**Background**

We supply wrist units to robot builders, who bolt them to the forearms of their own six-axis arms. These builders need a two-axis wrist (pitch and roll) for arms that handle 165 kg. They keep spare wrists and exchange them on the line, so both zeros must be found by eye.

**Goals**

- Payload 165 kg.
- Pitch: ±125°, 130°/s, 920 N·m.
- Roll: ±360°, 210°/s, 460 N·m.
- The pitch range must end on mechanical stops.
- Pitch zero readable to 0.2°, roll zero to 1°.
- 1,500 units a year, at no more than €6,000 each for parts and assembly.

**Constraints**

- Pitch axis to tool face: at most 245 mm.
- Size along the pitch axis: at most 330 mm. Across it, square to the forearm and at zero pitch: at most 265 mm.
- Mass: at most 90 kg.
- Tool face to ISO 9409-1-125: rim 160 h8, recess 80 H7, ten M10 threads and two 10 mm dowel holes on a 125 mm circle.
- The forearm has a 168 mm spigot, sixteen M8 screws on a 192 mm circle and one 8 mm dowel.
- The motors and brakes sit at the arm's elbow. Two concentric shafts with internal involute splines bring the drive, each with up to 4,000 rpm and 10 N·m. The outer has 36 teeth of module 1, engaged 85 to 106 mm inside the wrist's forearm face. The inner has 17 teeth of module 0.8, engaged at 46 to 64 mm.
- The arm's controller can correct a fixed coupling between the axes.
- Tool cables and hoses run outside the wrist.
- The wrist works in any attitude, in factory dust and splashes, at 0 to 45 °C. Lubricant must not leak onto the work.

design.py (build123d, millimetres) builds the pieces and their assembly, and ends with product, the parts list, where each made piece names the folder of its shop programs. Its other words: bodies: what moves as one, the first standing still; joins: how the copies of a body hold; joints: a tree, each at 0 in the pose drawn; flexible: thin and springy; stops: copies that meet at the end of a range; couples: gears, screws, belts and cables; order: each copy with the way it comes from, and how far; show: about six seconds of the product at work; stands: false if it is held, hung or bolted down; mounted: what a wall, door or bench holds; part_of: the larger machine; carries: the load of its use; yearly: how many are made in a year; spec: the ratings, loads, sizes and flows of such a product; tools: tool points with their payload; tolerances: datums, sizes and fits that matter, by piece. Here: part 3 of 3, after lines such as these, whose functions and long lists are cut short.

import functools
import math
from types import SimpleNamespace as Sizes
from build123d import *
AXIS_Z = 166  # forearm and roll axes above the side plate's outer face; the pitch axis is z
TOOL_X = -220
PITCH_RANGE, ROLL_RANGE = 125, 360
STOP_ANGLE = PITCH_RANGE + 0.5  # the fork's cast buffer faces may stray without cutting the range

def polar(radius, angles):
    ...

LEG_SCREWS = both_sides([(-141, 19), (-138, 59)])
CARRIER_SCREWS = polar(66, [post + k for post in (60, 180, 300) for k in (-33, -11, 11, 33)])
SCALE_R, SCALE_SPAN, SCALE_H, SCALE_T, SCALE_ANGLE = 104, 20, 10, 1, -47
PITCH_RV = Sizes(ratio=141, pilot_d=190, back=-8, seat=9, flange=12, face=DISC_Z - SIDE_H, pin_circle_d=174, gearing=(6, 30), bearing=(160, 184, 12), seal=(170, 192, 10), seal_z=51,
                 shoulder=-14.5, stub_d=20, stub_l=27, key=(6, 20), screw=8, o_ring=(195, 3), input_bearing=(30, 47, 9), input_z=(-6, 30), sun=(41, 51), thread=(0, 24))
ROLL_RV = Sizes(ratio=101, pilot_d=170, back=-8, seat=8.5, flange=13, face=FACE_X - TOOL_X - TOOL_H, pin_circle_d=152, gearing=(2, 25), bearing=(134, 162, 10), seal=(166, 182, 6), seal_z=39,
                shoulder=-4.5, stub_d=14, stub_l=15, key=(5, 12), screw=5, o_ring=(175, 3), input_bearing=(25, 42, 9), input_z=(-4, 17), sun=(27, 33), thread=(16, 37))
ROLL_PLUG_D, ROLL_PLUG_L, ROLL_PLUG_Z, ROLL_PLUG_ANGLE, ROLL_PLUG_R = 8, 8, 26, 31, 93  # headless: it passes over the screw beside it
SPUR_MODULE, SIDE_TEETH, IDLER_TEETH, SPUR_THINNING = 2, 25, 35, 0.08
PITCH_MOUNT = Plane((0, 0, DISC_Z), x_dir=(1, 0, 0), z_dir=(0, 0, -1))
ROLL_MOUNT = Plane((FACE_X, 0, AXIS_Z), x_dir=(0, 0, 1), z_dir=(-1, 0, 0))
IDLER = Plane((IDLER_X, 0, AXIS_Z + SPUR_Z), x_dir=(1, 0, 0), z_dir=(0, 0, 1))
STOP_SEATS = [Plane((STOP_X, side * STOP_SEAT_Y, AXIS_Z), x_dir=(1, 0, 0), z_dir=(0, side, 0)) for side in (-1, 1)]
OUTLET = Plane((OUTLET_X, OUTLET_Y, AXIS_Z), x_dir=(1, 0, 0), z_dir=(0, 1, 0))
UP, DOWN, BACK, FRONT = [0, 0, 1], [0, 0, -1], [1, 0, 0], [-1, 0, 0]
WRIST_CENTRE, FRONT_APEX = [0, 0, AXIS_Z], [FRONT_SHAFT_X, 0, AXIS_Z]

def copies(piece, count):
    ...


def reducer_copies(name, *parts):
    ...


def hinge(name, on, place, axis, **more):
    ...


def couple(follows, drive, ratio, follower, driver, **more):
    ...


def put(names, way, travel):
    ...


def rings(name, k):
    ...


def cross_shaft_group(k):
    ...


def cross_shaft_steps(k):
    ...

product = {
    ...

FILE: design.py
    # The cross shaft seal parts two baths of grade 00 grease. Pitch: in at the side plate, through the reducer, out at the column.
    # Roll: in at the reducer's barrel, through the bevel room and the front cartridge's open bearings, out at the cover.
    # The column screws stand in both baths: anaerobic flange sealant goes under their heads and on both faces of the column shim.
    # grease, sealant, and the locking compound on screws, leg dowels and cross shaft nuts, are not listed
    "joins": [
        ["Pitch input bearing inner-1", "Pitch pinion-1", "press"], ["Roll input bearing inner-1", "Roll pinion-1", "press"],
        ["Cross shaft bearing inner-1", "Cross shaft-1", "press"], ["Cross shaft bearing inner-3", "Cross shaft-2", "press"],
        *[[ring, "Pitch pinion-1", "press"] for ring in copies("Roll input bearing outer", 2)],
        *[[ring, "Idler gear-1", "press"] for ring in copies("Idler bearing outer", 2)],
        ["Support bearing outer-1", "Swing housing-1", "press"],
        ["Input seal-1", "Input cartridge-1", "press"], ["Inner seal-1", "Pitch pinion-1", "press"], ["Column seal-1", "Swing housing-1", "press"],
        ["Cross shaft seal-1", "Column cartridge-1", "press"], ["Column dowel-1", "Column cartridge-1", "press"], ["Roll case dowel-1", "Swing housing-1", "press"],
        ["Idler pin-1", "Swing housing-1", "press"], ["Leg dowel-1", "Swing housing-1", "press"], ["Leg dowel-2", "Swing housing-1", "press"],
        *[[dowel, "Roll reducer carrier-1", "press"] for dowel in copies("Tool flange dowel", 3)],
        ["Disc dowel-1", "Base housing-1", "press"], ["Centre cap-1", "Tool flange-1", "press"], ["Circlip-1", "Pitch pinion-1", "snap"],
        ["Zero scale-1", "Pitch reducer case-1", "glue"], ["Zero vernier-1", "Side plate-1", "glue"], ["Roll zero scale-1", "Roll reducer case-1", "glue"],
    ],
    # The side plate is screwed to the leg, both dowel holes are reamed through the two from outside, and they are marked and stay a pair.
    "tolerances": {"together": [["Swing housing", "Side plate"]]},
    "joints": [
        hinge("pitch", "base", WRIST_CENTRE, DOWN, moves="fork", range=[-STOP_ANGLE, STOP_ANGLE]),
        hinge("roll", "fork", WRIST_CENTRE, FRONT, moves="tool", range=[-ROLL_RANGE, ROLL_RANGE]),  # turns without end; the range is the host controller's
        hinge("pitch input", "base", WRIST_CENTRE, BACK),
        hinge("roll input", "base", WRIST_CENTRE, BACK),  # its bearings sit in the hollow pitch pinion, on the same axis
        hinge("rear shaft", "base", WRIST_CENTRE, UP),
        hinge("idler", "fork", IDLER.origin, UP),
        hinge("front shaft", "fork", FRONT_APEX, UP),
        hinge("pitch wheel", "base", PITCH_MOUNT.origin, DOWN),
        hinge("roll wheel", "fork", ROLL_MOUNT.origin, FRONT),
    ],
    "stops": [{"joint": "pitch", "at": -STOP_ANGLE, "between": ["Swing housing-1", "Stop block-1"]},
              {"joint": "pitch", "at": STOP_ANGLE, "between": ["Swing housing-1", "Stop block-2"]}],
    "couples": [
        couple("pitch wheel", "pitch", PITCH_RV.ratio, "Pitch reducer input-1", "Pitch reducer carrier-1", unit=True),
        couple("pitch input", "pitch wheel", -1, "Pitch pinion-1", "Pitch wheel-1"),
        couple("roll wheel", "roll", ROLL_RV.ratio, "Roll reducer input-1", "Roll reducer carrier-1", unit=True),
        couple("front shaft", "roll wheel", -1, "Cross shaft-2", "Roll wheel-1"),
        couple("idler", "front shaft", -SIDE_TEETH / IDLER_TEETH, "Idler gear-1", "Side gear-2"),
        # this mesh crosses the pitch joint: the roll input turns 101 x roll + 1 x pitch, which the host's controller adds, but a couple has one drive only
        couple("rear shaft", "idler", -IDLER_TEETH / SIDE_TEETH, "Side gear-1", "Idler gear-1"),
        couple("roll input", "rear shaft", -1, "Roll pinion-1", "Cross shaft-1"),
    ],
    "tools": [{"on": "Tool flange-1", "at": [TOOL_X, 0, AXIS_Z], "payload_kg": 165}],
    "carries": [{"on": ["Tool flange-1"], "newtons": 1620}],
    "order": [
        {"put": ["Base housing-1"]},
        {"group": "roll pinion", "steps": [{"put": ["Roll pinion-1"]}, put("Roll pinion shim-1", BACK, 180)]},
        {"group": "pinions", "steps": [
            {"put": ["Pitch pinion-1"]}, put(rings("Pitch input bearing", 1), BACK, 130), put("Pitch pinion spacer-1", BACK, 120), put("Input sleeve O-ring-1", BACK, 70),
            put("Inner seal-1", FRONT, 80), put(rings("Roll input bearing", 2), FRONT, 70), put("Roll pinion outer spacer-1", FRONT, 50),
            put("Roll pinion inner spacer-1", FRONT, 50), put(rings("Roll input bearing", 1), FRONT, 30), put("Circlip shim-1", FRONT, 20), put("Circlip-1", FRONT, 20),
            # the O-ring stands proud of the journal, so it follows the bearings: a thimble covers spline and thread, and a tube pushes it to its groove
            put("@roll pinion", FRONT, 190), put("Inner sleeve O-ring-1", BACK, 130), put("Inner seal sleeve-1", BACK, 130),
            put("Roll pinion rear spacer-1", BACK, 120), put("Roll pinion nut-1", BACK, 50)]},
        {"group": "input cartridge", "steps": [
            {"put": ["Input cartridge-1"]}, put("Input shim-1", FRONT, 110), put("Input O-ring-1", FRONT, 100), put("@pinions", FRONT, 170),
            put(rings("Pitch rear bearing", 1), BACK, 120), put("Input seal-1", BACK, 110), put("Input seal sleeve-1", BACK, 110), put("Pitch pinion nut-1", BACK, 100)]},
        put("@input cartridge", BACK, 240), put(copies("Input screw", 4), BACK, 130),
        {"group": "pitch reducer", "steps": [
            {"put": reducer_copies("Pitch")}, put("Pitch O-ring-1", UP, 60), put("Pitch wheel shim-1", UP, 40), put("Pitch wheel key-1", BACK, 130),
            put("Pitch wheel-1", UP, 40), put("Large washer-1", UP, 20), put("Pitch wheel screw-1", UP, 30)]},
        put("Disc dowel-1", DOWN, 60), put("@pitch reducer", DOWN, 100), put(copies("Pitch reducer screw", 12), DOWN, 90),
        {"group": "swing housing", "steps": [
            {"put": ["Swing housing-1"]}, put("Column seal-1", UP, 60), put(rings("Support bearing", 1), UP, 50), put("Idler pin-1", UP, 50), put("Roll case dowel-1", FRONT, 30)]},
        put("Side plate O-ring-1", DOWN, 30), put("Side plate-1", DOWN, 40), put(copies("Side plate screw", len(CARRIER_SCREWS)), DOWN, 60),
        put("@swing housing", FRONT, 200), put(copies("Side plate screw", len(CARRIER_SCREWS + LEG_SCREWS))[len(CARRIER_SCREWS):], DOWN, 60),
        put(copies("Leg dowel", 2), DOWN, 60),
        cross_shaft_group(1),
        {"group": "column cartridge", "steps": [
            {"put": ["Column cartridge-1"]}, put("Column dowel-1", DOWN, 40), put("Column shim-1", DOWN, 30), put("Column O-ring-1", DOWN, 30), put("Cross shaft seal-1", UP, 30),
            *cross_shaft_steps(1)]},
        put("@column cartridge", UP, 110), put(copies("Column screw", 6), UP, 90),
        cross_shaft_group(2),
        {"group": "front cartridge", "steps": [{"put": ["Front cartridge-1"]}, *cross_shaft_steps(2)]},
        put("Front shim-1", UP, 40), put("@front cartridge", UP, 110), put(copies("Front cartridge screw", 4), UP, 40),
        {"group": "idler", "steps": [{"put": ["Idler gear-1"]}, put(rings("Idler bearing", 1), DOWN, 20), put(rings("Idler bearing", 2), UP, 20)]},
        put("@idler", UP, 30), put("End plate-1", UP, 20), put("End screw-1", UP, 30),
        {"group": "roll reducer", "steps": [
            {"put": reducer_copies("Roll")}, put("Roll O-ring-1", BACK, 40), put("Roll wheel shim-1", BACK, 30),
            {"put": ["Roll wheel key-1"], "path": [[0, 0, 5], [30, 0, 0]]}, put("Roll wheel-1", BACK, 30), put("End plate-2", BACK, 20), put("End screw-2", BACK, 20)]},
        put("@roll reducer", FRONT, 60), put(copies("Roll reducer screw", 12), FRONT, 70),
        put(copies("Tool flange dowel", 3), FRONT, 30), put("Tool flange O-ring-1", FRONT, 30),
        put("Tool flange-1", FRONT, 30), put(copies("Tool flange screw", 3), FRONT, 70), put("Centre cap-1", FRONT, 30),
        put("Cover gasket-1", UP, 20), put("Gear cover-1", UP, 30), put(copies("Cover screw", 6), UP, 30),
        *[step for k, plane in enumerate(STOP_SEATS) for step in (put(f"Stop block-{k + 1}", plane.z_dir, 80), put(copies("Stop screw", 4)[2 * k:2 * k + 2], plane.z_dir, 80))],
        put("Zero scale-1", (*polar(1, [SCALE_ANGLE])[0], 0), 30), put("Zero vernier-1", (*polar(1, [SCALE_ANGLE])[0], 0), 30),
        put(copies("Grease plug", 3), UP, 20), put("Grease plug-4", DOWN, 30), put("Lock screw-1", DOWN, 60), put("Grease plug-5", OUTLET.z_dir, 90),
        put("Taper plug-1", (0, *reversed(polar(1, [ROLL_PLUG_ANGLE])[0])), 50), put("Roll zero scale-1", FRONT, 30),
    ],
    "show": [{"move": {"pitch": -90, "roll": 120}, "seconds": 1.4}, {"move": {"roll": -240}, "seconds": 1.8},
             {"move": {"pitch": 90, "roll": 90}, "seconds": 2}, {"move": {"pitch": 0, "roll": 0}, "seconds": 1.2}],
    "spec": {
        "grams": 80000,
        "mates": [["Tool flange-1", "PCD 125"]],
        "loads": [{"joint": "pitch", "newton_metres": 920}, {"joint": "roll", "newton_metres": 460}],
    },
}
